A rental firm lends machines to factories by the week, to stand in for crews that carry totes and parts between shelves, benches and carts. These workplaces are built for people and can't be altered. The firm therefore needs a full-size humanoid robot that walks on two legs and works with two arms and hands.

Hirers' staff treat such machines roughly: they knock them against racks and run them at full load. At the depot, scuffed outer parts must be exchangeable with hand tools and without disturbing a joint, and a faulty joint drive must be exchangeable without rewiring the robot. The halls are dry and level. Idle robots hang from the depot's hoists. The depot's chargers suit 52 V batteries and give 45 A.

The maker has welding, sheet metal, machining, printing and electronics assembly in house, and regular suppliers of castings, forgings, mouldings, extrusions, gears, motors, bearings and surface treatment.

| Target | Value |
|---|---|
| Volume | 100 a year |
| Production cost | about €60,000 |
| Payload | 15 kg in each hand, for short lifts |
| Height | at most 1,950 mm, for 2 m doors |
| Mass | at most 85 kg |
| Work on one charge | 8 h at a mean of 280 W |
| Full charge | within 1.5 h |
| Voltage | at most 60 V DC anywhere |
| Walking speed | 1.2 m/s |
| Emergency stop | load set down, not dropped; drives dead within 4 s, by two independent channels |

## Design

## What 30 kg in the hands does to the joints

I plan for a 75 kg robot. With 30 kg in its hands it weighs 105 kg, or 1,030 N.

- **Arm level:** the load acts 274 + 272 + 85 = 631 mm from the shoulder, so 15 × 9.81 × 0.631 = 93 N m. The arm, estimated at 6 kg, adds about 17 N m.
- **Crouch:** a shin leaning 36° puts the knee, whose axis lies 15 mm behind the leg's line, 350 × sin 36° − 15 × cos 36° = 194 mm ahead of the ankle. That is 100 N m a knee, or 200 N m on one leg.
- **One foot:** the hip is 111 mm from the midline, giving 114 N m.
- **Walking:** steps of 0.6 m take 0.5 s at 1.2 m/s. The knee bends 60° and back, at 240°/s on average and about 380°/s at its peak.

## Screws where a lever fits, gears where axes cross

| Choice | Taken | Rejected |
|---|---|---|
| Knee, hip pitch | Roller screw actuator: 8.2 kN × 40 mm = 328 N m, from 1.5 kg of bought parts | Size 32 strain wave unit: 220 N m from 2.4 kg, so only 20 N m to spare at the knee |
| Knee linkage | Four-bar: 23 mm of lever left at both ends | Direct 40 mm crank: 40 × cos 72.5° = 12 mm left at the ends of 145° |
| Battery | In the chest, with the electronics on a panel behind it | Its own tier below the chest: even lying flat it adds 158 mm, which makes 1,908 mm, only 42 mm under the limit, and lifts arms and head |
| Frames | Milled | Cast: a tool for each shape, for 100 to 200 pieces a year |
| Covers | Five largest moulded, the others printed | All moulded: the tools would eat the cost aim |

Shoulders, arm yaw, forearm roll, waist, hip roll and hip yaw have no room for levers, so they get 14 strain wave units in three sizes. Another 14 screw actuators work elbows, wrists, hip pitch, knees and ankles. Each ankle and wrist has two actuators side by side on a cross, and both work both axes.

In the screw actuators the long nut is the motor's shaft, which keeps them slim. The largest needs 8,200 × 0.005 / (2π × 0.8) = 8.2 N m, its motor's peak. At 390°/s on the hip's 44 mm lever, its 5 mm lead asks for 3,590 rpm.

## Need against rating, axis by axis

| Axis | Need, N m | Rated / peak |
|---|---|---|
| Shoulder pitch, roll | 110, arm level | 47 / 110 |
| Arm yaw, elbow | 58, forearm level | 47 / 110, 52 / 104 |
| Forearm roll | 15, load 100 mm off axis | 7 / 24 |
| Wrist | 12.5, load at 85 mm | 13.5 / 20 |
| Finger | 0.7, handle 18 mm from the knuckle | 0.5 / 1.2 |
| Waist roll | 152, one loaded arm out sideways | 96 / 220 |
| Hip roll | 114 | 96 / 220 |
| Hip pitch | 118, 30 kg held 400 mm ahead, one leg | 176 / 361 |
| Knee | 200 | 160 / 328 |
| Ankle pitch | 196, all weight on the toe edge | 180 / 360 |
| Ankle roll | 58, all weight on the sole's side | 116 / 232 |

Waist yaw (96 / 220) and hip yaw (47 / 110) carry no weight when upright; they only accelerate. Two bought servos of 10 N m turn the head.

A push rod loses lever toward its ends: the hip keeps about 15 mm at full back swing, the ankle 17 mm with the toes fully up, and the elbow 10 mm when straight and 6 mm when fully bent. The wrist falls to 0.7 × 20 = 14 N m at 45°, against 12.5 N m and the hand's own weight, which has yet to be added. In the 36° crouch the ankle gives about 8,000 × 0.022 = 176 N m, so the weight must then stay off the toe edge. The hip yaw bearing takes the hip's peak torques within its static rating only, by estimate; its supplier must confirm that, and its life under walking loads, before release. A gusset on the hip bracket cradles that unit and takes the leg's pitch moment.

## Pieces for a hundred robots

| Pieces | Material | Process | What it asks of the shape |
|---|---|---|---|
| Rotary housings, covers | 6061 | Turned, drilled, milled | Stepped bores, screw circles |
| Screw actuator housings, caps | 7075 | Turned, milled | Round body, square flange |
| Pelvis, limb and shoulder frames | 7075 | Milled | Pockets and slots open to a cutter |
| Shafts, axles, pivot pins | 42CrMo4 | Turned, ground | Plain journals |
| Chest, back, pelvis cover, outer thighs | ABS | Moulded, painted | Draft from the seam, 2.5 mm walls |
| Other covers, bar the knees' turned 6061 hub caps | PA12 | Powder printed, most painted | Screw wells, no draft |
| Palms, finger links | PA12 | Powder printed | Rope channels inside |
| Visor | Resin | Printed, polished | Both faces within reach |
| Soles, bumpers | Rubber | Laser-cut | Flat sheet |

7075 serves the mass limit. The cost aim also makes one shape of hip bracket, yoke, shin spine and foot bracket fit both legs.

Reducers, frameless motors, screws, load cells, force sensors, battery, computer, cameras and finger drives are bought.

## Power that passes through the joints

The battery holds 14 cells × 3.7 V × 45 Ah = 2,330 Wh. Five fused branches leave the power board: 12 A on AWG16 for each leg, 5 A on AWG20 for each arm and the waist. Each runs from driver to driver with its CAN pair. The wires pass through the rotary units' hollow shafts and are tied on both sides of the knee. Each motor is soldered to its own driver, so a drive comes out once its plugs are pulled. A rotary unit's leads must also be drawn out of its hollow shaft; at each of the two waist units there are three.

## Stopping without brakes

Brakes would add mass at 28 joints, and cutting power at once would let the robot topple with its load. Instead, the stop button tells the computer, which sets the load down and crouches. Two switches in series then open by themselves, after 2.7 and 3.3 s. An unpowered driver shorts its windings, so its joint sinks slowly.

## Building and mending

Drives are built and tested on the bench. The waist and hip units go on the pelvis first, then the legs, torso frame, battery, electronics, head and arms. Each limb gets its harnesses and then its shells; the covers of chest, back and head go on last.

Most covers come off with a hexagon key or a screwdriver. The hip covers lift off upward, so the torso must come off before them. Visor, collar, thigh rims, light strip, soles and toe bumpers are bonded to a neighbour and change with it. A thigh actuator's pins sit in blind seats, and the arm's plates shut in an elbow actuator's lower pin, so there one side plate must come off first. I accept that for stiff limbs.

## Check against the brief

| Target | Verdict |
|---|---|
| 100 a year | Not shown: the processes suit such numbers, but machine and printer hours have to be added up |
| €60,000 | Not costed, which must be done before release; five moulds only, shared drive sizes and parts common to both sides serve it |
| 15 kg a hand | At full reach the shoulder's 110 N m only equals an estimated need, so a nearer limit has to be set by calculation; the elbow suffices when bent 15 to 115°, where it gives at least 4,000 × 0.0168 = 67 N m, and the printed hand is to be tested; missed with the arm straight out, where the elbow gives 4,000 × 0.010 = 40 N m against 58; the controller must keep loaded elbows in that range |
| Height | Met: 1,750 mm |
| Mass | Met as drawn: 75 kg; the larger battery, posts, pads and reserve battery must stay within the 10 kg left |
| 8 h at 280 W | Met with a new battery: 2,330 / 280 = 8.3 h; missed once it has lost 4%; to serve until 80% is left it must start with 280 × 8 / 0.8 = 2,800 Wh, adding 2 kg, 0.2 h of charging and a fifth more bulk, which has yet to be fitted in below the shoulder drives |
| Charge | 45 Ah / 45 A = 1 h, plus the taper at the end; to be tested |
| 60 V | Missed in short peaks: 14 cells reach 58.8 V, but a chopper acts from 60 V; it must act between the two, and short peaks are to be tested |
| 1.2 m/s | Open: the knee's 390°/s is only about 3% above an estimated peak; its swing has to be worked out, then the gait tested |
| Stop | Missed for the neck's two servos, whose 24 V supply must move behind both switches; the other drives are cut after 2.7 s, or 3.3 s if the first switch fails; setting down every load in that time is to be tested |
| Covers | Met for most; missed for the hip covers, which must be split to come off beneath the torso, and bonded ones change with their neighbours |
| Joint drives | Met for the 14 screw actuators, though at thigh and elbow a side plate must come off; missed for the 14 rotary units, whose leads must be threaded anew; each must get its own, plugged at both ends, where room has to be found |
| Rough use | No proof yet: what knocks the 2.5 mm covers stand, and how hot the drives get at full load, must be calculated and tested |
| Dry halls | Met; vents and plug windows are open, so it must not be hosed |
| Hoist | Missed: the two M8 lifting eyes stand 168 mm apart and the head is 166 mm wide, so even upright slings rub on it, and slanted ones would press on it and bend the long-necked eyes at their threads; stout posts set wider must replace the eyes, sized for a slanted pull, and a spreader of their width must go with each robot |

Other weak spots:

- At full reach the shoulder has no torque to spare, and can hold only (47 − 17) / (9.81 × 0.631) = 5 kg without end. The controller must keep full loads closer in, from lifting to setting down; how far has to be worked out.
- Without power the robot can't stand and may fall on someone. Every stop must end kneeling, on pads that bear on the shin frames and not on the printed knee caps, and a reserve battery ahead of both switches must carry it there if the pack fails; that battery still lacks a place, and pose and time are to be tested.
- Several connector and encoder pin-outs must be checked against data sheets before boards are ordered.

## A robot that can still fall

None of these changes is in the model that follows. Kneeling, reserve battery, lifting posts, spreader, arm limits, chopper, neck supply and every sum still owed hold up its release; the others hold up only the series.

design.py (build123d, millimetres) builds the pieces and their assembly, and ends with product, the parts list, where each made piece names the folder of its shop programs. Its other words: bodies: what moves as one, the first standing still; joins: how the copies of a body hold; joints: a tree, each at 0 in the pose drawn; loops: pins that close a linkage; couples: gears, screws, belts and cables; cables: drawn only; order: each copy with the way it comes from, and how far; show: about six seconds of the product at work; yearly: how many are made in a year; spec: the ratings, loads, sizes and flows of such a product; drives: what moves each axis; tools: tool points with their payload; balances: it walks, flies, swims or balances; harnesses: wires and cables with their ends, holds and runs, cut to length. Part 1 of 5:

FILE: design.py
"""Full-size industrial humanoid: 14 strain wave joints, 14 roller screw actuators, a two-axis neck and two tendon hands."""

import math
from bisect import bisect
from collections import defaultdict, namedtuple
from contextlib import contextmanager
from functools import cache
from itertools import accumulate

from build123d import *


# ---------------------------------------------------------------- Skeleton
# The robot faces -y, and its left is +x. Each limb is drawn hanging along -z, with its outer side at +x.
HEIGHT = 1750
NECK_Z = 1572
SHOULDER_X, SHOULDER_Z, ARM_SPREAD = 208, 1382, 8
UPPER_ARM, FOREARM = 274, 272
ELBOW_Y, ELBOW_BEND = -16, 3
WAIST_ROLL_Z, WAIST_YAW_Z = 928, 1046
PELVIS_Y = 58  # output faces of the three roll units
HIP_X, HIP_Z, LEG_LEAN = 111, 960, 2.2
HIP_YAW_DROP, HIP_PITCH_DROP = 56, 145
THIGH, SHIN = 375, 350
KNEE_Y = 15
ANKLE_X = HIP_X - (HIP_PITCH_DROP + THIGH + SHIN) * math.sin(math.radians(LEG_LEAN))
ANKLE_Z = HIP_Z - (HIP_PITCH_DROP + THIGH + SHIN) * math.cos(math.radians(LEG_LEAN))

# ---------------------------------------------------------------- Fits and threads
WALL, SEAM = 2.5, 0.6  # covers, and the gap between two of them
SLIP, PRESS, END_PLAY, LEAD_IN = 0.04, 0.04, 0.1, 0.5  # what is pressed is ground, and its hole reamed
K5, M7, H7, G6 = 0.006, -0.012, 0.012, -0.01  # journals, fixed and floating bearing seats, and pins
BONDED, FLAT_PLAY, PRINT_PLAY, RELIEF = 0.025, 0.1, 0.3, 0.4  # a seat for retaining compound, across a rod's flats, beside a printed face, and at a face that must not bear
PITCH = {2: 0.4, 2.5: 0.45, 3: 0.5, 4: 0.7, 5: 0.8, 6: 1, 8: 1.25, 10: 1.5, 12: 1.75}
CLEARANCE = {2: 2.4, 2.5: 2.9, 3: 3.4, 4: 4.5, 5: 5.5, 6: 6.6, 8: 9, 12: 13.5}
HEAD = {2: 3.8, 2.5: 4.5, 3: 5.5, 4: 7, 5: 8.5, 6: 10, 8: 13}  # ISO 4762, grade 12.9; every thread in metal takes threadlocker

X, Y, Z = Vector(1, 0, 0), Vector(0, 1, 0), Vector(0, 0, 1)
ADD, CUT, KEEP = Mode.ADD, Mode.SUBTRACT, Mode.INTERSECT
BOTH = (1, -1)


# ---------------------------------------------------------------- Sketches and features
def polar(r, degrees):
    return r * math.cos(math.radians(degrees)), r * math.sin(math.radians(degrees))


def bolt_circle(d, count, start=0):
    return [polar(d / 2, start + 360 * k / count) for k in range(count)]


def outline(corners):
    """A sketch through corners (u, v), or (u, v, radius) where they are rounded."""
    with BuildSketch() as sketch:
        Polygon(*[c[:2] for c in corners], align=None)
        for u, v, radius in (c for c in corners if len(c) > 2):
            fillet(sketch.vertices().sort_by_distance((u, v, 0))[0], radius)
    return sketch.sketch


def symmetric(half):
    """Corners for u > 0, followed by their mirror images."""
    return [*half, *((-c[0], *c[1:]) for c in reversed(half))]


def lobes(circles):
    """A sketch wrapped anticlockwise round circles (u, v, r); a negative r is a hollow, and 0 a corner."""
    spans = []
    for (u0, v0, r0), (u1, v1, r1) in zip(circles, [*circles[1:], circles[0]]):
        turn = math.atan2(v1 - v0, u1 - u0) - math.acos((r0 - r1) / math.hypot(u1 - u0, v1 - v0))
        out = Vector(math.cos(turn), math.sin(turn))
        spans.append((Vector(u0, v0) + out * r0, Vector(u1, v1) + out * r1))
    with BuildSketch() as sketch:
        with BuildLine():
            for (a, b), (c, _) in zip(spans, [*spans[1:], spans[0]]):
                Line(a, b)
                if (c - b).length > 1e-6:
                    TangentArc(b, c, tangent=b - a)
        make_face()
    return sketch.sketch


def oblong(u0, u1, v0, v1, radius=0):
    rounding = (radius,) if radius else ()
    return outline([(u, v, *rounding) for u, v in ((u0, v0), (u1, v0), (u1, v1), (u0, v1))])


def slab(axis, sketch, start, end, mode=ADD):
    """Extrudes a sketch along an axis. Its (u, v) are (y, z) along X, (x, z) along Y and (x, y) along Z."""
    plane = Plane.YZ.offset(start) if axis == X else Plane.XZ.offset(-start) if axis == Y else Plane.XY.offset(start)
    extrude(plane * sketch, amount=abs(end - start), dir=axis * math.copysign(1, end - start), mode=mode, clean=mode == ADD)


def block(x0, x1, y0, y1, z0, z1, mode=ADD):
    slab(Z, oblong(x0, x1, y0, y1), z0, z1, mode)


def spot(axis, uv, level):
    u, v = uv
    return Vector(level, u, v) if axis == X else Vector(u, level, v) if axis == Y else Vector(u, v, level)


def posts(axis, places, d, start, end, mode=ADD):
    """Round bosses along an axis."""
    way = axis * math.copysign(1, end - start)
    add([Solid.make_cylinder(d / 2, abs(end - start), Plane(spot(axis, p, start), z_dir=way)) for p in places], mode=mode, clean=mode == ADD)


def holes(axis, places, d, start, end):
    posts(axis, places, d, start, end, CUT)


def tapped(axis, places, m, start, end):
    """Blind threads, with the tap drill three pitches deeper."""
    holes(axis, places, m, start, end)
    holes(axis, places, m - PITCH[m], start, end + math.copysign(3 * PITCH[m], end - start))


def counterbored(axis, places, m, start, seat, end):
    holes(axis, places, HEAD[m] + 1, start, seat)
    holes(axis, places, CLEARANCE[m], start, end)


def lead_ins(axis, places, d, face, way):
    """Chamfers the mouths of bores that go this way into a face."""
    add([Solid.make_cone(d / 2 + LEAD_IN, d / 2 - LEAD_IN, 2 * LEAD_IN, Plane(spot(axis, p, face), z_dir=axis * way)) for p in places], mode=CUT, clean=False)


def seat_through(axis, places, d, half):
    """A bore for a pin, axle or bush, with a lead-in at each end."""
    holes(axis, places, d, -half, half)
    for s in BOTH:
        lead_ins(axis, places, d, s * half, -s)


def turned(profile, mode=ADD):
    """Revolves corners (diameter, z), or (diameter, z, chamfer), about Z."""
    with BuildSketch() as half:
        Polygon(*[(c[0] / 2, c[1]) for c in profile], align=None)
        for d, z, length in (c for c in profile if len(c) > 2):
            chamfer(half.vertices().sort_by_distance((d / 2, z, 0))[0], length)
    revolve((Plane.XZ * half.sketch).faces(), Axis.Z, mode=mode)


def other_hand(piece):
    with BuildPart() as part:
        add(mirror(piece, Plane.YZ, mode=Mode.PRIVATE))
    return part.part


CENTRE = [(0, 0)]


# ---------------------------------------------------------------- Sculpted bodies
# A row: its station, the width from and to, the depth from and to, the fullness, and the depth at which it is widest
FRAMES = {"upright": Plane((0, 0, 0), x_dir=Z, z_dir=Y),  # z, x, y
          "sideways": Plane((0, 0, 0), x_dir=Z, z_dir=X),  # z, -y, x
          "lengthwise": Plane((0, 0, 0), x_dir=Y, z_dir=Z)}  # y, -x, z
CREST = math.tan(math.radians(2.5))  # each half leaves its widest line with this draft


def section(x, y0, y1, z0, z1, n, mid):
    """The outline at x: y0 to y1 wide at height mid, z0 to z1 high. n: 2 is an ellipse, 6 nearly square."""
    y, half, edges = (y0 + y1) / 2, (y1 - y0) / 2, []
    for high in (z1 - mid, z0 - mid):
        turns = [k * math.pi / 400 for k in range(401)]
        rise = [math.sin(t) ** (2 / n) if 0 < k < 400 else 0 for k, t in enumerate(turns)]
        fine = [Vector(x, y + (half - CREST * abs(high) * r) * math.copysign(abs(math.cos(t)) ** (2 / n), math.cos(t)), mid + high * r) for t, r in zip(turns, rise)]
        run = [0, *accumulate((b - a).length for a, b in zip(fine, fine[1:]))]
        spots = [(bisect(run, s := run[-1] * k / 12) - 1, s) for k in range(1, 12)]
        points = [fine[0], *(fine[i] + (fine[i + 1] - fine[i]) * ((s - run[i]) / (run[i + 1] - run[i])) for i, s in spots), fine[-1]]
        ways = [(Z * math.copysign(1, way * high) - Y * CREST) * run[-1] / 12 for way in BOTH]
        edges.append(Edge.make_spline(points, ways, parameters=list(range(13)), scale=False))
    return Wire(edges)


def even(rows):
    """Rows at even steps, on curves that pass through the given ones and never overshoot them."""
    steps = [math.hypot(b[0] - a[0], max(abs(v - u) for u, v in zip(a[1:5], b[1:5]))) for a, b in zip(rows, rows[1:])]
    rates = [[(v - u) / h for u, v in zip(a, b)] for a, b, h in zip(rows, rows[1:], steps)]
    slopes = [rates[0], *([2 * p * q / (p + q) if p * q > 0 else 0 for p, q in zip(a, b)] for a, b in zip(rates, rates[1:])), rates[-1]]
    out, count = [], min(max(round(sum(steps) / 22), 14), 28)
    for i in range(count):
        s, k = i * sum(steps) / (count - 1), 0
        while k < len(steps) - 1 and s > steps[k]:
            s, k = s - steps[k], k + 1
        t, h = s / steps[k], steps[k]
        out.append([(1 + 2 * t) * (1 - t) ** 2 * a + t * (1 - t) ** 2 * h * p + t * t * (3 - 2 * t) * b + t * t * (t - 1) * h * q
                    for a, b, p, q in zip(rows[k], rows[k + 1], slopes[k], slopes[k + 1])])
    return out


@cache
def body(rows, wall=0.0, shut=(False, False), frame="upright"):
    """A smooth solid through rows. With a wall: the room inside it, which runs out past each end that isn't shut."""
    rows = even([(*r[:6], r[6] if len(r) > 6 else (r[3] + r[4]) / 2) for r in rows])
    if wall:
        near = [(rows[max(k - 1, 0)], rows[min(k + 1, len(rows) - 1)]) for k in range(len(rows))]
        rows = [[r[0], *(r[i] + wall * min(math.hypot(1, (b[i] - a[i]) / (b[0] - a[0])), 5) * (1 if i % 2 else -1) for i in range(1, 5)), *r[5:]]
                for r, (a, b) in zip(rows, near)]
        for way, closed in zip(BOTH, shut):
            rows = rows[::way]
            end = rows[0][0] + way * (wall if closed else -0.3)
            k = next(k for k, r in enumerate(rows) if k and way * (r[0] - end) > 1)
            t = (end - rows[k - 1][0]) / (rows[k][0] - rows[k - 1][0])
            rows = [[u + t * (v - u) for u, v in zip(rows[k - 1], rows[k])], *rows[k:]][::way]
        rows = even(rows)
    return Solid.make_loft([FRAMES[frame] * section(*r) for r in rows])


# ---------------------------------------------------------------- The skin
HEAD_ROWS = ((1528, -44, 44, -76, 34, 2.6), (1545, -60, 60, -90, 54, 2.6), (1580, -74, 74, -98, 74, 2.6), (1630, -82, 82, -101, 90, 2.5),
             (1675, -83, 83, -97, 93, 2.5), (1712, -75, 75, -83, 82, 2.5), (1736, -56, 56, -60, 61, 2.4), (1747, -32, 32, -34, 36, 2.2),
             (HEIGHT, -14, 14, -15, 17, 2))
TORSO_ROWS = tuple((z, -half, half, front, back, fullness, 0) for z, half, front, back, fullness in (
    (983, 80, -80, 72, 3), (1010, 112, -97, 96, 3.2), (1050, 129, -107, 115, 3.7), (1130, 137, -113, 126, 3.8), (1290, 148, -118, 131, 3.6),
    (1390, 149, -107, 121, 3.4), (1440, 139, -88, 101, 3.1), (1468, 113, -66, 78, 2.8), (1482, 72, -52, 56, 2.5)))
WAIST_ROWS = ((884, -26, 26, -34, 60, 2.6, 0), (894, -41, 41, -52, 74, 2.8, 0), (925, -48, 48, -61, 84, 3, 0), (987, -49, 49, -63, 86, 3, 0))
HIP_ROWS = ((-55, -46, 46, -49, 96, 3, 0), (-15, -47, 47, -52, 98, 3, 0), (18, -46, 46, -50, 98, 3, 0), (40, -39, 39, -43, 86, 2.8, 4),
            (54, -26, 26, -34, 76, 2.8, 8), (59, -14, 14, -22, 66, 2.6, 10))
SHOULDER_ROWS = ((-55, -49, 60, -62, 58, 3.4), (-25, -50, 58, -65, 66, 3.8), (5, -49, 53, -66, 68, 4), (28, -42, 45, -63, 66, 4),
                 (43, -27, 30, -52, 60, 3.8), (50, -12, 14, -34, 52, 3.2))
UPPER_ARM_ROWS = ((-236, -50, 50, -36, 52, 4, 0), (-200, -50, 50, -41, 66, 3.2, 2), (-145, -52, 52, -48, 80, 3.2, 4), (-100, -54, 54, -52, 74, 3.4, 2),
                  (-56, -48, 50, -52, 52, 2.8, 0))
DELTOID_ROWS = ((-128, -44, 60, -58, 70, 3.1, 0), (-95, -46, 62, -61, 64, 3.3, 0), (-56, -42, 60, -62, 48, 3.4, 0))
FOREARM_ROWS = ((-254, -29, 37, -38, 38, 3.3), (-215, -37, 41, -41, 41, 2.9), (-160, -46, 47, -45, 45, 2.4), (-105, -50, 50, -43, 48, 2.3),
                (-56, -47, 47, -36, 44, 2.3))
THIGH_SEAM = [(-33, -400), (12, 100)]  # flat, as the mould parts there
THIGH_ROWS = tuple((*row, 3 + 0.09 * row[0]) for row in (
    (-328, -60, 70, -51, 62, 4), (-280, -71, 76, -52, 77, 3.7), (-205, -88, 79, -54, 93, 3.3), (-75, -93, 78, -60, 111, 3), (0, -89, 74, -62, 118, 2.9),
    (50, -70, 60, -56, 115, 2.7), (94, -38, 32, -36, 104, 2.5)))
SHIN_ROWS = ((-320, -29, 29, -35, 22, 3.6), (-275, -37, 37, -38, 38, 3.2), (-226, -56, 56, -43, 58, 3.2, 16), (-170, -60, 60, -50, 60, 3, 10),
             (-110, -62, 62, -55, 52, 3), (-62, -60, 60, -55, 44, 3.4), (-28, -57, 57, -50, 40, 3.6))
KNEE_ROWS = ((-54, -42, 42, -50, 40, 4.5), (-25, -45, 45, -56, 40, 4.5), (10, -44, 44, -56, 40, 4.5), (36, -40, 40, -50, 40, 4.5))
SOLE, BUMPER = 5, 2
SHOE_ROWS = ((-186, -16, 16, -4, 24, 2.4, 12), (-176, -33, 33, -12, 33, 2.5, 12), (-150, -46, 46, -20, 41, 2.6, 12), (-110, -53, 53, -26, 53, 2.5, 12),
             (-55, -50, 50, -30, 78, 2.4, 12), (0, -48, 48, -30, 84, 3, 14), (50, -47, 47, -30, 82, 3.6, 16), (74, -36, 36, -20, 74, 3.2, 18),
             (84, -18, 18, -6, 56, 2.6, 20))


# ---------------------------------------------------------------- Standard parts
BEARINGS = {"685": (5, 11, 5), "6801": (12, 21, 5), "6802": (15, 24, 5), "6804": (20, 32, 7), "6004": (20, 42, 12),
            "QJ801": (12, 21, 5), "QJ805": (25, 37, 7), "QJ906": (30, 47, 9)}
CORD, CORD_GAP, WAVE_GAP = 1.5, 1.2, 1  # an O-ring's cord, and the room left for it and for a wave washer


def make_screw(m, length):
    """ISO 4762."""
    with BuildPart() as part:
        turned([(0, -length), (m, -length, 0.12 * m), (m, 0), (HEAD[m], 0), (HEAD[m], m, 0.1 * m), (0, m)])
        slab(Z, outline(bolt_circle(0.92 * m, 6)), 0.45 * m, m, CUT)
    return part.part


def make_shoulder_screw():
    """ISO 7379, 8 x 10 with an M6 thread. The end of its shoulder is at z = 0."""
    with BuildPart() as part:
        turned([(0, -11), (6, -11, 0.7), (6, 0), (8 - SLIP, 0), (8 - SLIP, 10), (13, 10), (13, 15.5, LEAD_IN), (0, 15.5)])
        slab(Z, outline(bolt_circle(4.6, 6)), 12, 15.5, CUT)
    return part.part


def make_tapping_screw(d, length):
    with BuildPart() as part:
        turned([(0, -length), (0.2 * d, -length), (d, 0.8 * d - length), (d, 0), (1.9 * d, 0), (1.9 * d, 0.48 * d), (1.24 * d, 0.83 * d), (0, 0.83 * d)])
    return part.part


def make_set_screw(m, length):
    """ISO 4026."""
    with BuildPart() as part:
        turned([(0, -length), (m, -length, 0.12 * m), (m, 0), (0, 0)])
        slab(Z, outline(bolt_circle(0.58 * m, 6)), -0.39 * length, 0, CUT)
    return part.part


def make_eye_nut():
    """ISO 7040, M8."""
    with BuildPart() as part:
        turned([(8, 0), (13, 0), (15.1, 0.8), (15.1, 6), (13, 6.8), (12.2, 6.8), (10.4, 9.2), (8, 9.2)])
        slab(Z, outline(bolt_circle(15, 6)), 0, 10, KEEP)
    return part.part


def make_dowel(d, length):
    with BuildPart() as part:
        turned([(0, 0), (d, 0, 0.1 * d), (d, length, 0.1 * d), (0, length)])
    return part.part


def make_ring(bore, outside, length, edge=0):
    """Bushes, sleeves, magnet rings."""
    cut = (edge,) if edge else ()
    with BuildPart() as part:
        turned([(bore, 0), (outside, 0, *cut), (outside, length, *cut), (bore, length)])
    return part.part


def make_grommet(hole, wall):
    bore, rim, lip = hole - 2, hole + 2.5, 0.8
    with BuildPart() as part:
        turned([(bore, -lip, 0.4), (rim, -lip), (rim, 0), (hole, 0), (hole, wall), (rim, wall), (rim, wall + lip), (bore, wall + lip, 0.4)])
    return part.part


def make_o_ring(bore):
    """At its free size, in a gap that squeezes it by a fifth; its cord is drawn as an octagon"""
    outside, low, edge = bore + 2 * CORD, (CORD_GAP - CORD) / 2, 0.3 * CORD
    with BuildPart() as part:
        turned([(bore, low, edge), (outside, low, edge), (outside, low + CORD, edge), (bore, low + CORD, edge)])
    return part.part


def make_wave_washer(number):
    """Preloads a bearing's outer ring. It has three waves and a gap."""
    r, strip = BEARINGS[number][1] / 2 - 1.1, 0.3
    swing = (WAVE_GAP - strip) / 2 + 0.1
    with BuildPart() as part:
        loft([(Rot(0, 0, turn) * (Plane.XZ * Pos(r, WAVE_GAP / 2 + swing * math.sin(math.radians(3 * turn))) * oblong(-0.9, 0.9, -strip / 2, strip / 2))).face()
              for turn in range(10, 351, 10)])
    return part.part


def make_bearing(number, ring):
    """The balls are drawn as a ridge of the outer ring"""
    bore, outside, width = BEARINGS[number]
    race = bore + 0.32 * (outside - bore) + (0.06 if ring == "outer" else 0)
    track = [(race, width), (race, 0.7 * width), (race - 0.8, width / 2), (race, 0.3 * width), (race, 0)]
    with BuildPart() as part:
        turned([(outside, 0, 0.3), (outside, width, 0.3), *track] if ring == "outer" else [(bore, 0), (bore, width), *track])
    return part.part


# ---------------------------------------------------------------- Rotary joint units
BOARD, PIN_PLAY, BRIDGE_PITCH = 1.6, 0.2, 8.5  # each phase pin stands at its own half bridge
FLANGE, SPIGOT, COVER_HEIGHT, COVER_WALL = 5, 2, 8, 2
CODE_DISC, OUTPUT_MAGNET, MAGNET_GAP, ENCODER_RIM = 2, 4, 0.6, 3


class Rotary(namedtuple("Rotary", "name d length pilot plate circle m count out_d out_circle out_m out_count bearing body stator magnets stack cover_m plug_r")):
    """A joint unit along Z, with its output face at z = 0 and its motor below. The reducer has the gear set, bearing and diameter of a CSD-2UH unit;
    its supplier makes case and output flange to these lengths and bolt circles."""
    pin = 1.2
    shaft = property(lambda u: BEARINGS[u.bearing][0])
    seat = property(lambda u: BEARINGS[u.bearing][1] + BONDED)
    stop = property(lambda u: BEARINGS[u.bearing][1] - 4)
    width = property(lambda u: BEARINGS[u.bearing][2])
    tube = property(lambda u: u.shaft - 4)
    nose = property(lambda u: u.shaft + 4)  # spigot that centres the driven link
    hub = property(lambda u: -u.plate - 8)  # back of the output flange
    recess = property(lambda u: u.out_d + 4)
    web = property(lambda u: -u.length + SPIGOT - u.width - 2)  # back of the bearing wall
    coil = property(lambda u: u.web - 1)
    tail = property(lambda u: u.coil - u.stack - 0.5 - CODE_DISC)
    board = property(lambda u: u.tail - 2.4)
    back = property(lambda u: u.board - BOARD)
    rim = property(lambda u: u.back - CORD_GAP - 1.3)  # where cover and housing meet
    top = property(lambda u: u.back - COVER_HEIGHT)
    board_d = property(lambda u: u.stator + 2)
    room = property(lambda u: u.board_d - 2 * CORD)
    cover_circle = property(lambda u: bolt_circle((u.board_d + u.body) / 2, 3, 90))
    mount = property(lambda u: bolt_circle(u.circle, u.count, 180 / u.count))
    output = property(lambda u: bolt_circle(u.out_circle, u.out_count, 180 / u.out_count))
    phases = property(lambda u: [(x, -math.sqrt((u.room / 2 - 3) ** 2 - x * x)) for x in (-BRIDGE_PITCH, 0, BRIDGE_PITCH)])


LARGE = Rotary("Large", 110, 42, 88, 10, 100, 5, 8, 70, 56, 6, 6, "6804", 88, 76, 46, 22, 2.5, 20)
MEDIUM = Rotary("Medium", 85, 34, 66, 8, 76, 4, 8, 52, 42, 5, 8, "6804", 68, 56, 34, 16, 2.5, 20)
SMALL = Rotary("Small", 62, 24, 46, 6, 55, 3, 4, 38, 31, 3, 4, "6802", 48, 38, 23, 12, 2, 13.5)


def roller_track(u, d):
    middle = -u.plate / 2 - 4
    return [(d, middle + 2), (d + 4, middle), (d, middle - 2)]


def make_reducer_case(u):
    """Circular spline, outer ring of the crossed roller bearing and lip seal in one"""
    bore = u.out_d + 0.1
    with BuildPart() as part:
        turned([(bore, -1), *roller_track(u, bore), (bore, 2.5 - u.length), (u.recess, 2.5 - u.length), (u.recess, -u.length), (u.d, -u.length),
                (u.d, -1 - u.plate), (u.pilot - SLIP, -1 - u.plate), (u.pilot - SLIP, -1, LEAD_IN)])
        holes(Z, u.mount, CLEARANCE[u.m], 0, -u.length)
    return part.part


def make_reducer_output(u):
    """Output flange with the flexspline cup."""
    rim = 3 - u.length
    with BuildPart() as part:
        turned([(u.tube - 2, SPIGOT, 1), (u.nose - SLIP, SPIGOT, LEAD_IN), (u.nose - SLIP, 0), (u.out_d, 0), *roller_track(u, u.out_d), (u.out_d, rim),
                (u.out_d - 2, rim), (u.out_d - 2, u.hub), (u.seat, u.hub), (u.seat, u.hub + u.width), (u.stop, u.hub + u.width),
                (u.stop, u.hub + u.width + 1), (u.tube, u.hub + u.width + 1), (u.tube, -1), (u.tube - 2, -1)])
        holes(Z, u.output, u.out_m, 0, -2 * u.out_m - 1)
    return part.part


def make_wave_generator(u):
    with BuildPart() as part:
        bore, cam, low = u.shaft + 3, u.out_d - 2.1, 3.5 - u.length
        turned([(bore, low), (cam, low), (cam, low + u.plate - 0.5, LEAD_IN), (bore, low + u.plate - 0.5)])
    return part.part


def make_rotary_housing(u):
    """The rotor's rear bearing floats in its seat, on a wave washer."""
    face, lip, seat = -u.length, u.web + 2 - WAVE_GAP, BEARINGS[u.bearing][1] + H7
    with BuildPart() as part:
        turned([(seat, face + SPIGOT, LEAD_IN), (u.recess - SLIP, face + SPIGOT, LEAD_IN), (u.recess - SLIP, face), (u.d, face), (u.d, face - FLANGE, LEAD_IN),
                (u.body, face - FLANGE), (u.body, u.rim), (u.board_d + 0.2, u.rim), (u.board_d + 0.2, u.board), (u.stator, u.board), (u.stator, u.coil),
                (u.stator - 3, u.coil), (u.stator - 3, u.web), (u.stop, u.web), (u.stop, lip), (seat, lip)])
        holes(Z, u.mount, CLEARANCE[u.m], face, face - FLANGE)
        tapped(Z, u.cover_circle, u.cover_m, u.rim, u.rim + 5)
    return part.part


def make_rotor_shaft(u):
    bore, front, shoulder = u.tube + 0.8, u.hub + u.width, SPIGOT - u.length
    journal, seat = u.shaft + K5, u.shaft + 3 + PRESS
    with BuildPart() as part:
        turned([(bore, front), (journal, front, LEAD_IN), (journal, u.hub), (seat, u.hub, 0.3), (seat, shoulder), (journal, shoulder), (journal, u.tail, 0.3), (bore, u.tail)])
    return part.part


def make_rotary_stator(u):
    """Potted frameless stator; its three phase pins are soldered into the driver board."""
    with BuildPart() as part:
        turned([(u.magnets + 1, u.coil), (u.stator - SLIP, u.coil, LEAD_IN), (u.stator - SLIP, u.coil - u.stack), (u.magnets + 1, u.coil - u.stack)])
        posts(Z, u.phases, u.pin, u.coil - u.stack, u.back - 1)
    return part.part


def make_rotary_rotor(u):
    return make_ring(u.shaft + SLIP, u.magnets, u.stack)


def make_code_disc(u):
    """The motor's encoder is optical, so that the output's magnet is the only one at the board."""
    return make_ring(u.shaft + SLIP, u.shaft + 2 * ENCODER_RIM, CODE_DISC)


def make_encoder_ring(u):
    """The output's magnet is bonded with a weak compound, so that it comes off for a change of the board."""
    return make_ring(u.tube + SLIP, u.tube + 2 * ENCODER_RIM, OUTPUT_MAGNET)


def make_cable_tube(u):
    """Turns with the output: it keeps the cables off the rotor shaft and carries the output encoder's ring."""
    end = u.top + 0.3
    with BuildPart() as part:
        turned([(u.tube - 2, -1), (u.tube - SLIP, -1, 0.3), (u.tube - SLIP, end, 0.3), (u.tube - 2, end, 0.3)])
    return part.part


def make_tube_bush(u):
    """Pressed into the rear cover, it bears the far end of the cable tube; its lip keeps the wires off the tube's edge."""
    seat = u.tube + 2 + 2 * PRESS
    with BuildPart() as part:
        turned([(u.tube - 2, -1.5, 1), (u.tube + 4, -1.5, 0.3), (u.tube + 4, 0), (seat, 0), (seat, COVER_WALL + 1, 0.3), (u.tube + 0.1, COVER_WALL + 1),
                (u.tube + 0.1, 0), (u.tube - 2, 0)])
    return part.part


def make_rotary_board(u):
    """Servo driver with both encoder chips. Its sockets face the cover."""
    with BuildPart() as part:
        posts(Z, CENTRE, u.board_d, 0, BOARD)
        holes(Z, CENTRE, u.tube + 1, 0, BOARD)
        holes(Z, u.phases, u.pin + PIN_PLAY, 0, BOARD)
    return part.part


def plug_window():
    """For a Micro-Fit 2x2 socket, with room toward +u to press the plug's latch."""
    return lobes([(-2.7, -2.9, 2.5), (2.7, -2.9, 2.5), (5.6, 0, 2.5), (2.7, 2.9, 2.5), (-2.7, 2.9, 2.5)])


def make_rotary_cover(u):
    """Seats on the housing; its spigot presses an O-ring on the rim of the board, and the bus plugs pass through its two windows."""
    spigot, floor, face = u.board_d + 0.2 - SLIP, u.top + COVER_WALL, u.back - CORD_GAP
    with BuildPart() as part:
        turned([(u.room, face), (spigot, face, 0.3), (spigot, u.rim), (u.body, u.rim), (u.body, u.top, 0.7), (u.tube + 2, u.top, 0.3), (u.tube + 2, floor), (u.room, floor)])
        holes(Z, u.cover_circle, CLEARANCE[u.cover_m], u.rim, u.top)
        for turn in (0, 180):
            slab(Z, Rot(0, 0, turn) * Pos(u.plug_r, 0) * plug_window(), u.top, face, CUT)
    return part.part


def unit_seat(u, axis, at, face, way):
    """Pilot bore and tapped circle in a plate, for a unit whose flange bears on this face."""
    end = face + way * u.plate
    holes(axis, [at], u.pilot, face, end)
    holes(axis, shifted(u.mount, at), u.m, face, end)


def output_seat(u, axis, at, face, back, grip, screws=None):
    """Centring bore and counterbored circle of a link that an output flange drives."""
    holes(axis, [at], u.nose, face, back)
    counterbored(axis, shifted(screws or u.output, at), u.out_m, back, face + math.copysign(grip, back - face), face)


def shifted(places, by):
    return [(u + by[0], v + by[1]) for u, v in places]


# ---------------------------------------------------------------- Roller screw actuators
SPANNER_SLOT, GAP_PAD, PHD_SOCKET = 1.5, 2, 6.5


class Linear(namedtuple("Linear", "name size d m cap wall cell_m rod thread nut head stroke reach front rear stator magnets stack ring lead")):
    """An inverted roller screw actuator along Z, with its rear eye at z = 0. reach: eye to eye, fully retracted."""
    joint = property(lambda a: a.cap + a.wall + 3)  # where cap and housing meet
    board = property(lambda a: a.joint + 1.8 + CORD_GAP)
    board_d = property(lambda a: a.stator + 0.8)
    room = property(lambda a: a.stator + 1 - 2 * CORD)
    bracket = property(lambda a: a.board + BOARD)
    tail = property(lambda a: a.bracket + 4)  # rear end of the nut's journal
    heel = property(lambda a: a.tail + BEARINGS[a.rear][2])
    nose = property(lambda a: a.heel + 4 + a.stroke + a.head + 6)
    face = property(lambda a: a.nose + 0.2 + SPANNER_SLOT)  # of the retaining ring
    flats = property(lambda a: round(0.82 * a.rod, 1))
    collar = property(lambda a: a.nut + 0.3 * (BEARINGS[a.front][1] - a.nut))
    thrust = property(lambda a: a.nose - 6 - BEARINGS[a.front][2])
    coil = property(lambda a: a.heel + 2)
    lugs = property(lambda a: bolt_circle(a.d + a.m + 1, 4, 45))
    lug_d = property(lambda a: a.d + a.m + 2 + HEAD[a.m])
    power = property(lambda a: POWER_STAGE[a.size])
    pin = property(lambda a: a.power.pin)
    phases = property(lambda a: [(a.power.x, -a.power.pitch / 2), (a.power.x, a.power.pitch / 2), (-a.power.x, 0)])
    plug_r = property(lambda a: 13 if a.d > 30 else 6.5)
    pilot = property(lambda a: 6 if a.d > 30 else 4)  # of the load cell
    cell_grip = property(lambda a: a.wall - a.cell_m)
    cell_screws = property(lambda a: bolt_circle(a.pilot + 2 * a.cell_m + 2, 2))
    contact = property(lambda a: 2.1 if a.d > 30 else 1.1)
    clock = property(lambda a: 90 if a.name == "Elbow" else 0)  # of driver and cap, against the eye


THIGH_RAM = Linear("Thigh", "Heavy", 54, 4, 26, 8, 5, 15, 12, 30, 30, 90, 266, "QJ906", "6801", 50, 36, 80, 50, 5)
ANKLE_RAM = Linear("Ankle", "Middle", 44, 3, 26, 7, 4, 10, 10, 25, 22, 90, 254, "QJ805", "6801", 40, 30, 50, 40, 4.5)
ELBOW_RAM = ANKLE_RAM._replace(name="Elbow", head=18, stroke=51, reach=152)
WRIST_RAM = Linear("Wrist", "Light", 26, 2, 15, 4, 2, 5, 4, 12, 10, 26, 106, "QJ801", "685", 22, 15, 24, 23, 1.8)
PIN, EYE_WIDTH = {"Thigh": 12, "Elbow": 10}, {"Thigh": 27, "Elbow": 29}
Ball = namedtuple("Ball", "d ring width neck height flange m stud")
BALL = {"Ankle": Ball(24, 31, 6.5, 12, 19, 20, 12, 9.6), "Wrist": Ball(11, 15, 3.5, 4.6, 10, 10, 5, 7.5)}
EYE_LENGTH = {"Thigh": 34, "Ankle": 37, "Elbow": 22, "Wrist": 16.5}
GUIDE = {"Ankle": (14, 28), "Wrist": (8, 7)}  # outside and length
CELL_SCREW = {5: 10, 4: 8, 2: 5}
# The phase pins, their insulating sleeves and their places, and the gap pads on the driver's switches. The heavy motor takes 33 A, and 68 A at its peak
Stage = namedtuple("Stage", "pin sleeve x pitch pad")
POWER_STAGE = {"Heavy": Stage(2, 4, 20, 12, 8), "Middle": Stage(1.5, 3, 15.5, BRIDGE_PITCH, 5), "Light": Stage(0.6, 2, 8, 4, 0)}


def square_flange(a, start, end):
    half = (a.d + 1) / 2
    slab(Z, oblong(-half, half, -half, half), start, end, KEEP)


def make_linear_housing(a):
    seat, stop, lock = BEARINGS[a.front][1] + M7, BEARINGS[a.front][1] - 4, a.nose - 6
    with BuildPart() as part:
        turned([(a.stator + 1, a.joint, 0.3), (a.lug_d, a.joint), (a.lug_d, a.joint + 2.5 * a.m), (a.d, a.joint + 2.5 * a.m), (a.d, a.nose, LEAD_IN),
                (a.ring, a.nose), (a.ring, lock - 1.5), (seat, lock - 1.5), (seat, a.thrust), (stop, a.thrust), (stop, a.coil + a.stack),
                (a.stator, a.coil + a.stack), (a.stator, a.heel), (a.stator + 1, a.heel)])
        square_flange(a, a.joint, a.nose)
        holes(Z, a.lugs, a.m, a.joint, a.joint + 2.5 * a.m)
    return part.part


def make_rear_cap(a):
    """Takes the load cell. Its flange seats on the housing, and its spigot presses an O-ring on board and bearing bracket."""
    spigot, face, floor = a.stator + 1 - 2 * SLIP, a.board - CORD_GAP, a.cap + a.wall
    window = plug_window() if a.d > 30 else oblong(-3.8, 3.8, -3, 3, 1.6)
    with BuildPart() as part:
        turned([(a.pilot, a.cap), (a.lug_d, a.cap, LEAD_IN), (a.lug_d, a.joint), (spigot, a.joint), (spigot, face, 0.3), (a.room, face), (a.room, floor), (a.pilot, floor)])
        square_flange(a, a.cap, face)
        holes(Z, a.lugs, CLEARANCE[a.m], a.cap, a.joint)
        counterbored(Z, a.cell_screws, a.cell_m, floor, a.cap + a.cell_grip, a.cap)
        for turn in (0, 180):
            slab(Z, Rot(0, 0, turn) * Pos(0, a.plug_r) * window, a.cap, floor, CUT)
    return part.part


def make_bearing_bracket(a):
    seat, shoulder, outside = BEARINGS[a.rear][1] + M7, BEARINGS[a.rear][1] - 2, a.stator + 1 - SLIP
    with BuildPart() as part:
        turned([(a.room, a.bracket), (outside, a.bracket), (outside, a.heel, 0.2), (seat, a.heel, 0.3), (seat, a.tail), (shoulder, a.tail),
                (shoulder, a.tail - 1), (a.room, a.tail - 1)])
        holes(Z, a.phases, a.power.sleeve, a.tail - 1, a.heel)
    return part.part


def make_gap_pad(a):
    """Leads the heat of the driver's switches into the bearing bracket."""
    edge = a.power.x - a.pin
    with BuildPart() as part:
        block(edge - a.power.pad, edge, -a.power.pitch, a.power.pitch, a.tail - 1 - GAP_PAD, a.tail - 1)
    return part.part


def make_retaining_ring(a):
    """Screws into the housing onto the thrust bearing's outer ring; the slots take a spanner."""
    with BuildPart() as part:
        bore = BEARINGS[a.front][1] - 3
        turned([(bore, a.nose - 6), (a.ring, a.nose - 6, LEAD_IN), (a.ring, a.face, 0.3), (bore, a.face)])
        block(-2.5, 2.5, -a.d, a.d, a.face - SPANNER_SLOT, a.face, CUT)
    return part.part


def make_nose_cap(a):
    """The retaining ring of an actuator with spherical eyes: its hub holds the rod guide, and its holes take a pin spanner."""
    (d, length), bore, web = GUIDE[a.name], BEARINGS[a.front][1] - 3, a.nose + 0.3
    hub, end = 1.5 * d, web + length - 1
    with BuildPart() as part:
        turned([(bore, a.nose - 6), (a.ring, a.nose - 6, LEAD_IN), (a.ring, a.face + 1, 0.3), (hub, a.face + 1), (hub, end, LEAD_IN), (d, end, 0.3), (d, web), (bore, web)])
        holes(Z, bolt_circle((hub + bore) / 2, 2), a.m, web, a.face + 1)
    return part.part


def guide_hole(a):
    with BuildSketch(mode=Mode.PRIVATE) as hole:
        Circle((a.rod + SLIP) / 2)
        Rectangle(a.flats + FLAT_PLAY, a.d, mode=KEEP)
    return hole.sketch


def make_rod_guide(a, broached=True):
    """Takes the screw's torque on the rod's flats, with 9 MPa at the ankle's rated load. It is greased, and pressed in at the angle that lines up the two eyes."""
    (d, length), start, bore = GUIDE[a.name], a.nose + 0.3, math.floor(a.flats)
    end = start + length
    with BuildPart() as part:
        turned([(bore, start), (d + PRESS, start, LEAD_IN), (d + PRESS, end - 1), (d + 2, end - 1), (d + 2, end, 0.3), (bore, end)])
        if broached:
            slab(Z, guide_hole(a), start, end, CUT)
    return part.part


def make_lock_nut(a):
    """Clamps the thrust bearing's inner ring on the roller nut; the slots take a socket spanner."""
    outside = round(a.nut + 0.58 * (BEARINGS[a.front][1] - a.nut))
    with BuildPart() as part:
        turned([(a.nut, 0), (a.collar, 0), (a.collar, 0.5), (outside, 0.5), (outside, 6, 0.3), (a.nut, 6)])
        block(-2, 2, -a.d, a.d, 6 - SPANNER_SLOT, 6, CUT)
    return part.part


def roller_bore(a):
    return a.nut - (5 if a.d > 30 else 3)


def make_roller_nut(a):
    """The long nut is the motor's shaft. Its nose holds the rod's guide bush and wiper."""
    journal, collar = BEARINGS[a.rear][0], a.collar
    with BuildPart() as part:
        turned([(0, a.tail + 2), (journal / 2 + SLIP, a.tail + 2), (journal / 2 + SLIP, a.tail), (journal, a.tail, 0.3), (journal, a.heel), (journal + 1.8, a.heel),
                (journal + 1.8, a.heel + 1), (a.nut, a.heel + 1, LEAD_IN), (a.nut, a.thrust - 3), (collar, a.thrust - 3), (collar, a.thrust), (a.nut, a.thrust),
                (a.nut, a.nose), (a.rod + 0.06, a.nose), (a.rod + 0.06, a.nose - 6), (roller_bore(a), a.nose - 6), (roller_bore(a), a.heel + 4), (0, a.heel + 4)])
    return part.part


def rod_shoulder(a):
    return a.reach - EYE_LENGTH[a.name]


def make_roller_rod(a):
    """Fully retracted, with eight rollers between two cage rings; the screw is drawn plain, at the rod's size"""
    start, cage = a.heel + 4, roller_bore(a) - 0.06
    roller = (cage - a.rod) / 2
    with BuildPart() as part:
        turned([(0, start), (cage, start), (cage, start + 2), (a.rod, start + 2), (a.rod, start + a.head - 2), (cage, start + a.head - 2), (cage, start + a.head),
                (a.rod, start + a.head), (a.rod, rod_shoulder(a)), *([(a.thread, rod_shoulder(a))] if a.thread < a.rod else []),
                (a.thread, rod_shoulder(a) + 1.25 * a.thread), (0, rod_shoulder(a) + 1.25 * a.thread)])
        posts(Z, bolt_circle(a.rod + roller, 8), roller - 0.3, start + 2, start + a.head - 2)
        for s in BOTH if a.name in BALL else ():
            block(s * a.flats / 2, s * a.rod, -a.rod, a.rod, start + a.head + 5, a.reach, CUT)
    return part.part


def make_linear_stator(a):
    """The ring at its rear joins the windings and carries the phase pins. Their potted sleeves fill the holes of the bearing bracket, and clock it."""
    with BuildPart() as part:
        turned([(a.nut + 1, a.coil), (a.stator - SLIP, a.coil), (a.stator - SLIP, a.coil + a.stack, LEAD_IN), (a.magnets + 0.8, a.coil + a.stack),
                (a.magnets + 0.8, a.coil + 2), (a.nut + 1, a.coil + 2)])
        posts(Z, a.phases, a.power.sleeve - 0.1, a.coil, a.tail - 1)
        posts(Z, a.phases, a.pin, a.tail - 1, a.board - 1)
    return part.part


def make_linear_rotor(a):
    return make_ring(a.nut + SLIP, a.magnets, a.stack - 4)


def make_sensor_magnet(a):
    return make_ring(0, BEARINGS[a.rear][0] / 2, 3)


def make_linear_board(a):
    """Servo driver with the encoder chip on its axis. The wrist's is a bought one, with two JST PHD sockets."""
    with BuildPart() as part:
        posts(Z, CENTRE, a.board_d, 0, BOARD)
        holes(Z, a.phases, a.pin + PIN_PLAY, 0, BOARD)
        if a is WRIST_RAM:
            block(-6.5, -2.5, -2, 2, BOARD, BOARD + 1)
            for s in BOTH:
                block(-3, 3, s * a.plug_r - 2.5, s * a.plug_r + 2.5, BOARD, BOARD + PHD_SOCKET)
    return part.part


def eye(a, neck_end):
    """A lined pin eye about X, or the ring of a spherical rod end, with a flat neck toward +Z."""
    if a.name in BALL:
        ball = BALL[a.name]
        slab(X, lobes([(0, 0, ball.ring / 2), (0.2 * ball.ring, neck_end, 0), (-0.2 * ball.ring, neck_end, 0)]), -ball.width / 2, ball.width / 2)
        Sphere(ball.d / 2 + 0.03, rotation=(0, 90, 0), mode=CUT)
    else:
        pin, half = PIN[a.name], EYE_WIDTH[a.name] / 2
        posts(X, CENTRE, 2 * pin, -half, half)
        posts(Z, CENTRE, 1.3 * pin, 0, neck_end)
        holes(X, CENTRE, pin + SLIP, -half, half)


def cell_threads(a):
    """The places and the two ends of the threads in a load cell's foot."""
    return [polar(x, a.clock) for x, _ in a.cell_screws], a.cap, a.cap + a.cell_grip - CELL_SCREW[a.cell_m] - 0.5


def make_load_cell(a):
    """Push-pull force sensor with the rear eye, made to order; two screws preload and clock its foot on the cap.
    Three spring contacts carry its amplifier's supply and signal to the driver, whose lands suit it either way round."""
    neck, (spots, face, foot) = 0.62 * a.cap, cell_threads(a)
    with BuildPart() as part:
        eye(a, neck)
        posts(Z, CENTRE, 16 if a.d > 30 else 6.4, neck, face)
        slab(Z, lobes([(*at, a.cell_m) for at in spots]), foot, face)
        holes(Z, spots, a.cell_m, face, foot)
        posts(Z, CENTRE, a.pilot - SLIP, face, face + a.wall)
        posts(Z, [(0, 0), polar(a.contact, a.clock), polar(a.contact, a.clock + 90)], 0.7, face + a.wall, a.board)
    return part.part


def make_rod_eye(a):
    length = EYE_LENGTH[a.name]
    neck = length - 1.25 * a.thread - 3
    with BuildPart() as part:
        eye(a, neck)
        posts(Z, CENTRE, 1.3 * a.thread + 1, neck, length)
        holes(Z, CENTRE, a.thread, length, neck + 2)
    return part.part


def make_eye_ball(a):
    """The hardened ball stud of a wide-angle rod end, with a conical flange and a hexagon socket."""
    b = BALL[a.name]
    tip = -b.height - b.stud
    with BuildPart() as part:
        turned([(0, tip), (b.m, tip, 0.08 * b.m), (b.m, -b.height), (b.flange, -b.height), (b.flange, 0.5 - b.height), (b.neck, -0.48 * b.d), (b.neck, 0), (0, 0)])
        Sphere(b.d / 2)
        slab(Z, outline(bolt_circle(1.15 * round(0.3 * b.d + 0.6), 6)), 0.15 * b.d, b.d, CUT)
    return part.part


# ---------------------------------------------------------------- Pelvis and leg frames
PAD = 12  # the part of a bracket that bolts to an output flange
TIE_HOLE, TIE_BRIDGE = 4.5, [(-5, 0), (5, 0)]  # for a cable tie
ROLL_UNITS = [(HIP_X, HIP_Z), (-HIP_X, HIP_Z), (0, WAIST_ROLL_Z)]
CARRIER_BACK = PELVIS_Y + 1 + LARGE.plate
PELVIS_COVER_SCREWS = [(44, 981), (-44, 981)]
WAIST_SEAT = WAIST_YAW_Z - LARGE.length - FLANGE
SADDLE = 23  # depth of the gusset that wraps round a yaw unit
WAIST_COVER_SCREW, APRON_SCREWS = (PELVIS_Y - PAD / 2, 968), [(35, -35), (-35, -35)]
HIP_COVER_SCREW = (PELVIS_Y - PAD / 2, -36)
HIP_SHELF, CRADLE_ROOM = -HIP_YAW_DROP + 1 + MEDIUM.plate, 0.5
CRADLE_BORE, CRADLE_WALL, CRADLE_TIP, CRADLE_TOP = MEDIUM.d + 0.5, 1.5, (40, -22), HIP_SHELF + SADDLE + 4  # the hip bracket's gusset; its wall is thinnest at the sides
# Pins as (y, z): the first three from the hip pitch axis, the next three from the knee axis
HIP_LEVER, HIP_ANCHOR, KNEE_ANCHOR = (-32, 30), (-35, -309), (48, -10)
ROCKER_PIVOT, ROCKER_TIP, SHIN_LEVER = (-35, 39), (39, 11), (-1, -40)
KNEE = (KNEE_Y, -THIGH)
TIE_PINS = [HIP_ANCHOR, KNEE_ANCHOR, *shifted([ROCKER_PIVOT], KNEE)]
THIGH_HALF, THIGH_PLATE, TIE_DEPTH, YOKE_HALF, AXLE, LINK = 30, 14, 8, 28, 20, 8
SLOT_HALF = EYE_WIDTH["Thigh"] / 2 + END_PLAY
YOKE_TOP, YOKE_FRONT, HOOD_SCREWS = HIP_PITCH_DROP - HIP_YAW_DROP, 27, [(21, 70), (-21, 70)]
YOKE_GRIP, YOKE_WINDOW = 11, (17, 40)  # under the screws' heads; half width and sill of the window in each cheek
THIGH_SHELL_SCREWS = [(0, -70), (0, -170), (0, -270)]
HUB_SCREWS = [(-26, 0), (26, 0)]
HIP_LOCK = 21  # x of the set screw on the lever's pin
SPINE_HALF, SPINE_WEB, KNEE_SEAT = 10, 3, 22
ANKLE_ANCHOR, HEEL = (-10, -52), (45, -17)  # from the leg's line at the knee, and from the ankle
RAM_X = SPINE_HALF + BALL["Ankle"].height
SHIN_SHELL_SCREWS = [(-32, -54), (-16, -252)]
KNEE_TIE, SHIN_TIES = (-9, -20), [(-27, -130), (-17, -210)]
FORK_SCREWS, FORK_TOP, TENON = [(-15, 50), (-15, 72)], 82, 6
KNEE_CAP_SCREW, GUARD_SCREW = (-33, -16), (-40, -82)
FORK_HALF, CROSS_HALF, CROSS_LONG, ANKLE_PITCH_PIN, ANKLE_ROLL_PIN = 22, 12, 14, 16, 8
FOOT_PLATE, FOOT_SENSOR, FOOT_SENSOR_D = 10, 20, 70
FOOT_BASE = SOLE + FOOT_PLATE + FOOT_SENSOR
FOOT_SENSOR_Y = 10
FOOT_SENSOR_SCREWS = shifted(bolt_circle(58, 4, 45), (0, FOOT_SENSOR_Y))
SHOE_SCREWS = [(0, -160), (28, -75), (-28, -75)]


def make_pelvis_carrier():
    rim = LARGE.d / 2 + 1
    with BuildPart() as part:
        slab(Y, lobes([(HIP_X, HIP_Z, rim), (-HIP_X, HIP_Z, rim), (-68, 897, 12), (0, WAIST_ROLL_Z, rim), (68, 897, 12)]), PELVIS_Y + 1, CARRIER_BACK)
        for at in ROLL_UNITS:
            unit_seat(LARGE, Y, at, CARRIER_BACK, -1)
        holes(Y, PELVIS_COVER_SCREWS, 4, PELVIS_Y, CARRIER_BACK)
    return part.part


def make_waist_bracket():
    """Hangs on the waist roll output and carries the yaw unit."""
    rim, shelf = LARGE.d / 2, WAIST_SEAT - PAD
    with BuildPart() as part:
        slab(Z, lobes([(0, 0, rim), (40, PELVIS_Y - 6, 6), (-40, PELVIS_Y - 6, 6)]), shelf, WAIST_SEAT)
        slab(Y, lobes([(0, WAIST_ROLL_Z, 36), (36, shelf, 0), (-36, shelf, 0)]), PELVIS_Y - PAD, PELVIS_Y)
        slab(Z, outline(symmetric([(43.5, 16), (42.5, 32, 10), (36, 42, 11), (36, PELVIS_Y - PAD)])), shelf - SADDLE, shelf)
        holes(Z, CENTRE, LARGE.body + 2, shelf - SADDLE, shelf)
        holes(Z, CENTRE, LARGE.body + 0.1, WAIST_SEAT, shelf)
        holes(Z, APRON_SCREWS, 3, WAIST_SEAT, shelf)
        holes(Z, [p for p in LARGE.mount if p[1] < PELVIS_Y - PAD], LARGE.m, WAIST_SEAT, shelf)
        tapped(Z, [p for p in LARGE.mount if p[1] > PELVIS_Y - PAD], LARGE.m, WAIST_SEAT, WAIST_SEAT - 11)
        for s in BOTH:
            tapped(X, [WAIST_COVER_SCREW], 3, s * 36, s * 29)
        output_seat(LARGE, Y, (0, WAIST_ROLL_Z), PELVIS_Y, PELVIS_Y - PAD, 6)
    return part.part


def cradle_outline(room=0):
    """The hip bracket's shelf and gusset from above, with room beside them."""
    half = [(CRADLE_TIP[0] + room, CRADLE_TIP[1], 0), (0, 0, CRADLE_BORE / 2 + CRADLE_WALL + room), (37 + room, PELVIS_Y - PAD, 0)]
    return lobes([(0, 0, MEDIUM.d / 2), *symmetric(half)])


def make_hip_bracket():
    """Turns with the hip roll output and carries the yaw unit, output down. Its gusset cradles the unit past the four side screws, and takes the leg's pitch moment."""
    bottom = HIP_SHELF - MEDIUM.plate
    with BuildSketch() as room:
        Circle(CRADLE_BORE / 2)
        add(oblong(-50, 50, -50, CRADLE_TIP[1]))
    with BuildPart() as part:
        slab(Z, cradle_outline(), bottom, CRADLE_TOP)
        slab(Y, lobes([(0, 0, 37), (-37, bottom, 0), (37, bottom, 0)]), PELVIS_Y - PAD, PELVIS_Y)
        slab(Z, room.sketch, HIP_SHELF, 0, CUT)
        unit_seat(MEDIUM, Z, (0, 0), HIP_SHELF, -1)
        output_seat(LARGE, Y, (0, 0), PELVIS_Y, 40, 6)
        for s in BOTH:
            tapped(X, [HIP_COVER_SCREW], 3, s * 37, s * 30)
    return part.part


def yoke_outline():
    return lobes([(0, 0, 24), (YOKE_FRONT, 60, 0), (YOKE_FRONT, YOKE_TOP, 0), (-YOKE_FRONT, YOKE_TOP, 0), (-YOKE_FRONT - 12, 64, -12), (*HIP_LEVER, 13)])


def make_hip_yoke():
    """All eight screws of the yaw output hold it: four stand between its cheeks, and four go in through their windows."""
    half, sill = YOKE_WINDOW
    with BuildPart() as part:
        slab(X, yoke_outline(), -YOKE_HALF, YOKE_HALF)
        tapped(Y, HOOD_SCREWS, 3, -YOKE_FRONT, 7 - YOKE_FRONT)
        slab(Y, oblong(-SLOT_HALF, SLOT_HALF, -50, 66, 8.5), -60, 60, CUT)
        for s in BOTH:
            slab(X, oblong(-half, half, sill, YOKE_TOP - YOKE_GRIP, 4.5), s * YOKE_HALF, s * SLOT_HALF, CUT)
        seat_through(X, CENTRE, AXLE, YOKE_HALF)
        seat_through(X, [HIP_LEVER], PIN["Thigh"], YOKE_HALF)
        holes(Y, [(HIP_LOCK, HIP_LEVER[1])], 4, HIP_LEVER[0], -50)
        output_seat(MEDIUM, Z, (0, 0), YOKE_TOP, 55, YOKE_GRIP, [p for p in MEDIUM.output if abs(p[0]) < SLOT_HALF])
        holes(Z, MEDIUM.output, CLEARANCE[MEDIUM.out_m], YOKE_TOP, YOKE_TOP - YOKE_GRIP)
    return part.part


def make_stub_axle(root, collar, journal):
    """Pressed into a yoke up to its collar, at z = 0; the bearing sits beyond it."""
    with BuildPart() as part:
        turned([(12, -root, LEAD_IN), (AXLE + PRESS, -root, LEAD_IN), (AXLE + PRESS, 0), (AXLE + 3.5, 0), (AXLE + 3.5, collar), (AXLE + K5, collar),
                (AXLE + K5, collar + journal, LEAD_IN), (12, collar + journal, LEAD_IN)])
    return part.part

def make_thigh_plate(side):
    """One of the thigh's two side plates, with both bearing seats open to the middle."""
    inside, outside = side * THIGH_HALF, side * (THIGH_HALF + THIGH_PLATE)
    with BuildPart() as part:
        slab(X, lobes([(0, 0, 32), (*HIP_ANCHOR, 14), (*KNEE, 32), (30, -200, 0), (*KNEE_ANCHOR, 14)]), inside, outside)
        for top, bottom, back in ((-82, -158, 24), (-182, -258, 18)):
            slab(X, oblong(-26, back, bottom, top, 12), inside, outside, CUT)
        slab(X, oblong(-14, 22, -320, -282, 12), inside, outside, CUT)
        holes(X, [(0, 0), KNEE], BEARINGS["6004"][1] + M7, inside, inside + side * BEARINGS["6004"][2])
        holes(X, [(0, 0), KNEE], 34, inside, outside)
        holes(X, TIE_PINS, PIN["Thigh"], inside, inside + side * TIE_DEPTH)
        lead_ins(X, [(0, 0), KNEE], BEARINGS["6004"][1] + M7, inside, side)
        lead_ins(X, TIE_PINS, PIN["Thigh"], inside, side)
        counterbored(X, TIE_PINS, 6, outside, outside - side * 3, inside)
        holes(X, THIGH_SHELL_SCREWS, 4, inside, outside)
        holes(X, HUB_SCREWS + shifted(HUB_SCREWS, KNEE), 3, inside, outside)
    return part.part


def make_pin(d, half):
    with BuildPart() as part:
        turned([(0, -half), (d + G6, -half, LEAD_IN), (d + G6, half, LEAD_IN), (0, half)])
    return part.part


def make_pivot_pin(d, half, m):
    """Tapped at both ends, for the side plates' screws or for a puller. It is hardened: 8.2 kN bend the longest at 660 MPa."""
    with BuildPart() as part:
        add(make_pin(d, half))
        for s in BOTH:
            tapped(Z, CENTRE, m, s * half, s * (half - 2 * m))
    return part.part


def make_knee_link(start, end, bores):
    """Rocker or link of the knee's four-bar, lying along X."""
    length = math.dist(start, end)
    with BuildPart() as part:
        slab(Z, lobes([(0, 0, 10.5), (length, 0, 10.5)]), -LINK / 2, LINK / 2)
        for x, d in zip((0, length), bores):
            holes(Z, [(x, 0)], d, -LINK / 2, LINK / 2)
        holes(Y, [(length, 0)], 3, 0, 12)
    return part.part


def make_knee_axle():
    """Pressed into the shin up to its collar; the journal ahead of the seat passes freely."""
    half, journal, seat, collar = THIGH_HALF + BEARINGS["6004"][2], AXLE + K5, KNEE_SEAT + PRESS, KNEE_SEAT + 3
    with BuildPart() as part:
        turned([(12, -half, LEAD_IN), (journal, -half, LEAD_IN), (journal, -SPINE_HALF), (seat, -SPINE_HALF, LEAD_IN), (seat, SPINE_HALF), (collar, SPINE_HALF),
                (collar, THIGH_HALF), (journal, THIGH_HALF), (journal, half, LEAD_IN), (12, half, LEAD_IN)])
    return part.part


def stud_seats(at):
    """One thread for two ball studs, relieved for their run-outs."""
    holes(X, [at], BALL["Ankle"].m, -SPINE_HALF, SPINE_HALF)
    for s in BOTH:
        holes(X, [at], CLEARANCE[BALL["Ankle"].m], s * SPINE_HALF, s * (SPINE_HALF - 1.5))


def make_shin_spine():
    """A T section: the two ankle actuators lie against its web. Its tenon bears on the floor of the fork's slot, and its shoulders stand clear."""
    lever = shifted([SHIN_LEVER], (KNEE_Y, 0))[0]
    with BuildPart() as part:
        slab(X, lobes([(KNEE_Y, 0, 19), (-32, -4, 8), (-40, -50, 0), (-46, -70, 0), (-46, -120, 0), (-28, -262, 0), (-28, 40 - SHIN, 0), (-4, 40 - SHIN, 0),
                       (-4, -140, 0), (*lever, 14)]), -SPINE_HALF, SPINE_HALF)
        for s in BOTH:
            slab(X, outline([(40, -64), (-33, -64, 7), (-33, -120), (-18, -238, 7), (40, -238)]), s * SPINE_WEB, s * SPINE_HALF, CUT)
            slab(X, oblong(-40, 10, -SHIN, FORK_TOP + RELIEF - SHIN), s * (TENON - SLIP), s * SPINE_HALF, CUT)
        seat_through(X, [(KNEE_Y, 0)], KNEE_SEAT, SPINE_HALF)
        seat_through(X, [lever], PIN["Thigh"] + 2, SPINE_HALF)
        stud_seats(ANKLE_ANCHOR)
        holes(X, SHIN_SHELL_SCREWS, 4, -SPINE_HALF, SPINE_HALF)
        holes(X, SHIN_TIES + shifted(TIE_BRIDGE, KNEE_TIE), TIE_HOLE, -SPINE_HALF, SPINE_HALF)
        holes(X, shifted(FORK_SCREWS, (0, -SHIN)), CLEARANCE[6], -SPINE_HALF, SPINE_HALF)
        holes(X, [KNEE_CAP_SCREW, GUARD_SCREW], 3, -SPINE_HALF, SPINE_HALF)
    return part.part


def make_ankle_fork():
    with BuildPart() as part:
        slab(X, lobes([(0, 0, 12.5), (20, 48, -20), (0, FORK_TOP, 0), (-28, FORK_TOP, 0), (-28, 42, 0)]), -FORK_HALF, FORK_HALF)
        slab(Y, oblong(-CROSS_HALF - END_PLAY, CROSS_HALF + END_PLAY, -30, 30, 5.5), -40, 40, CUT)
        block(-TENON, TENON, -40, 40, 40, 90, CUT)
        seat_through(X, CENTRE, ANKLE_PITCH_PIN + 2, FORK_HALF)
        counterbored(X, FORK_SCREWS, 6, FORK_HALF, FORK_HALF - 7, 0)
        holes(X, FORK_SCREWS, 6, 0, -FORK_HALF)
    return part.part
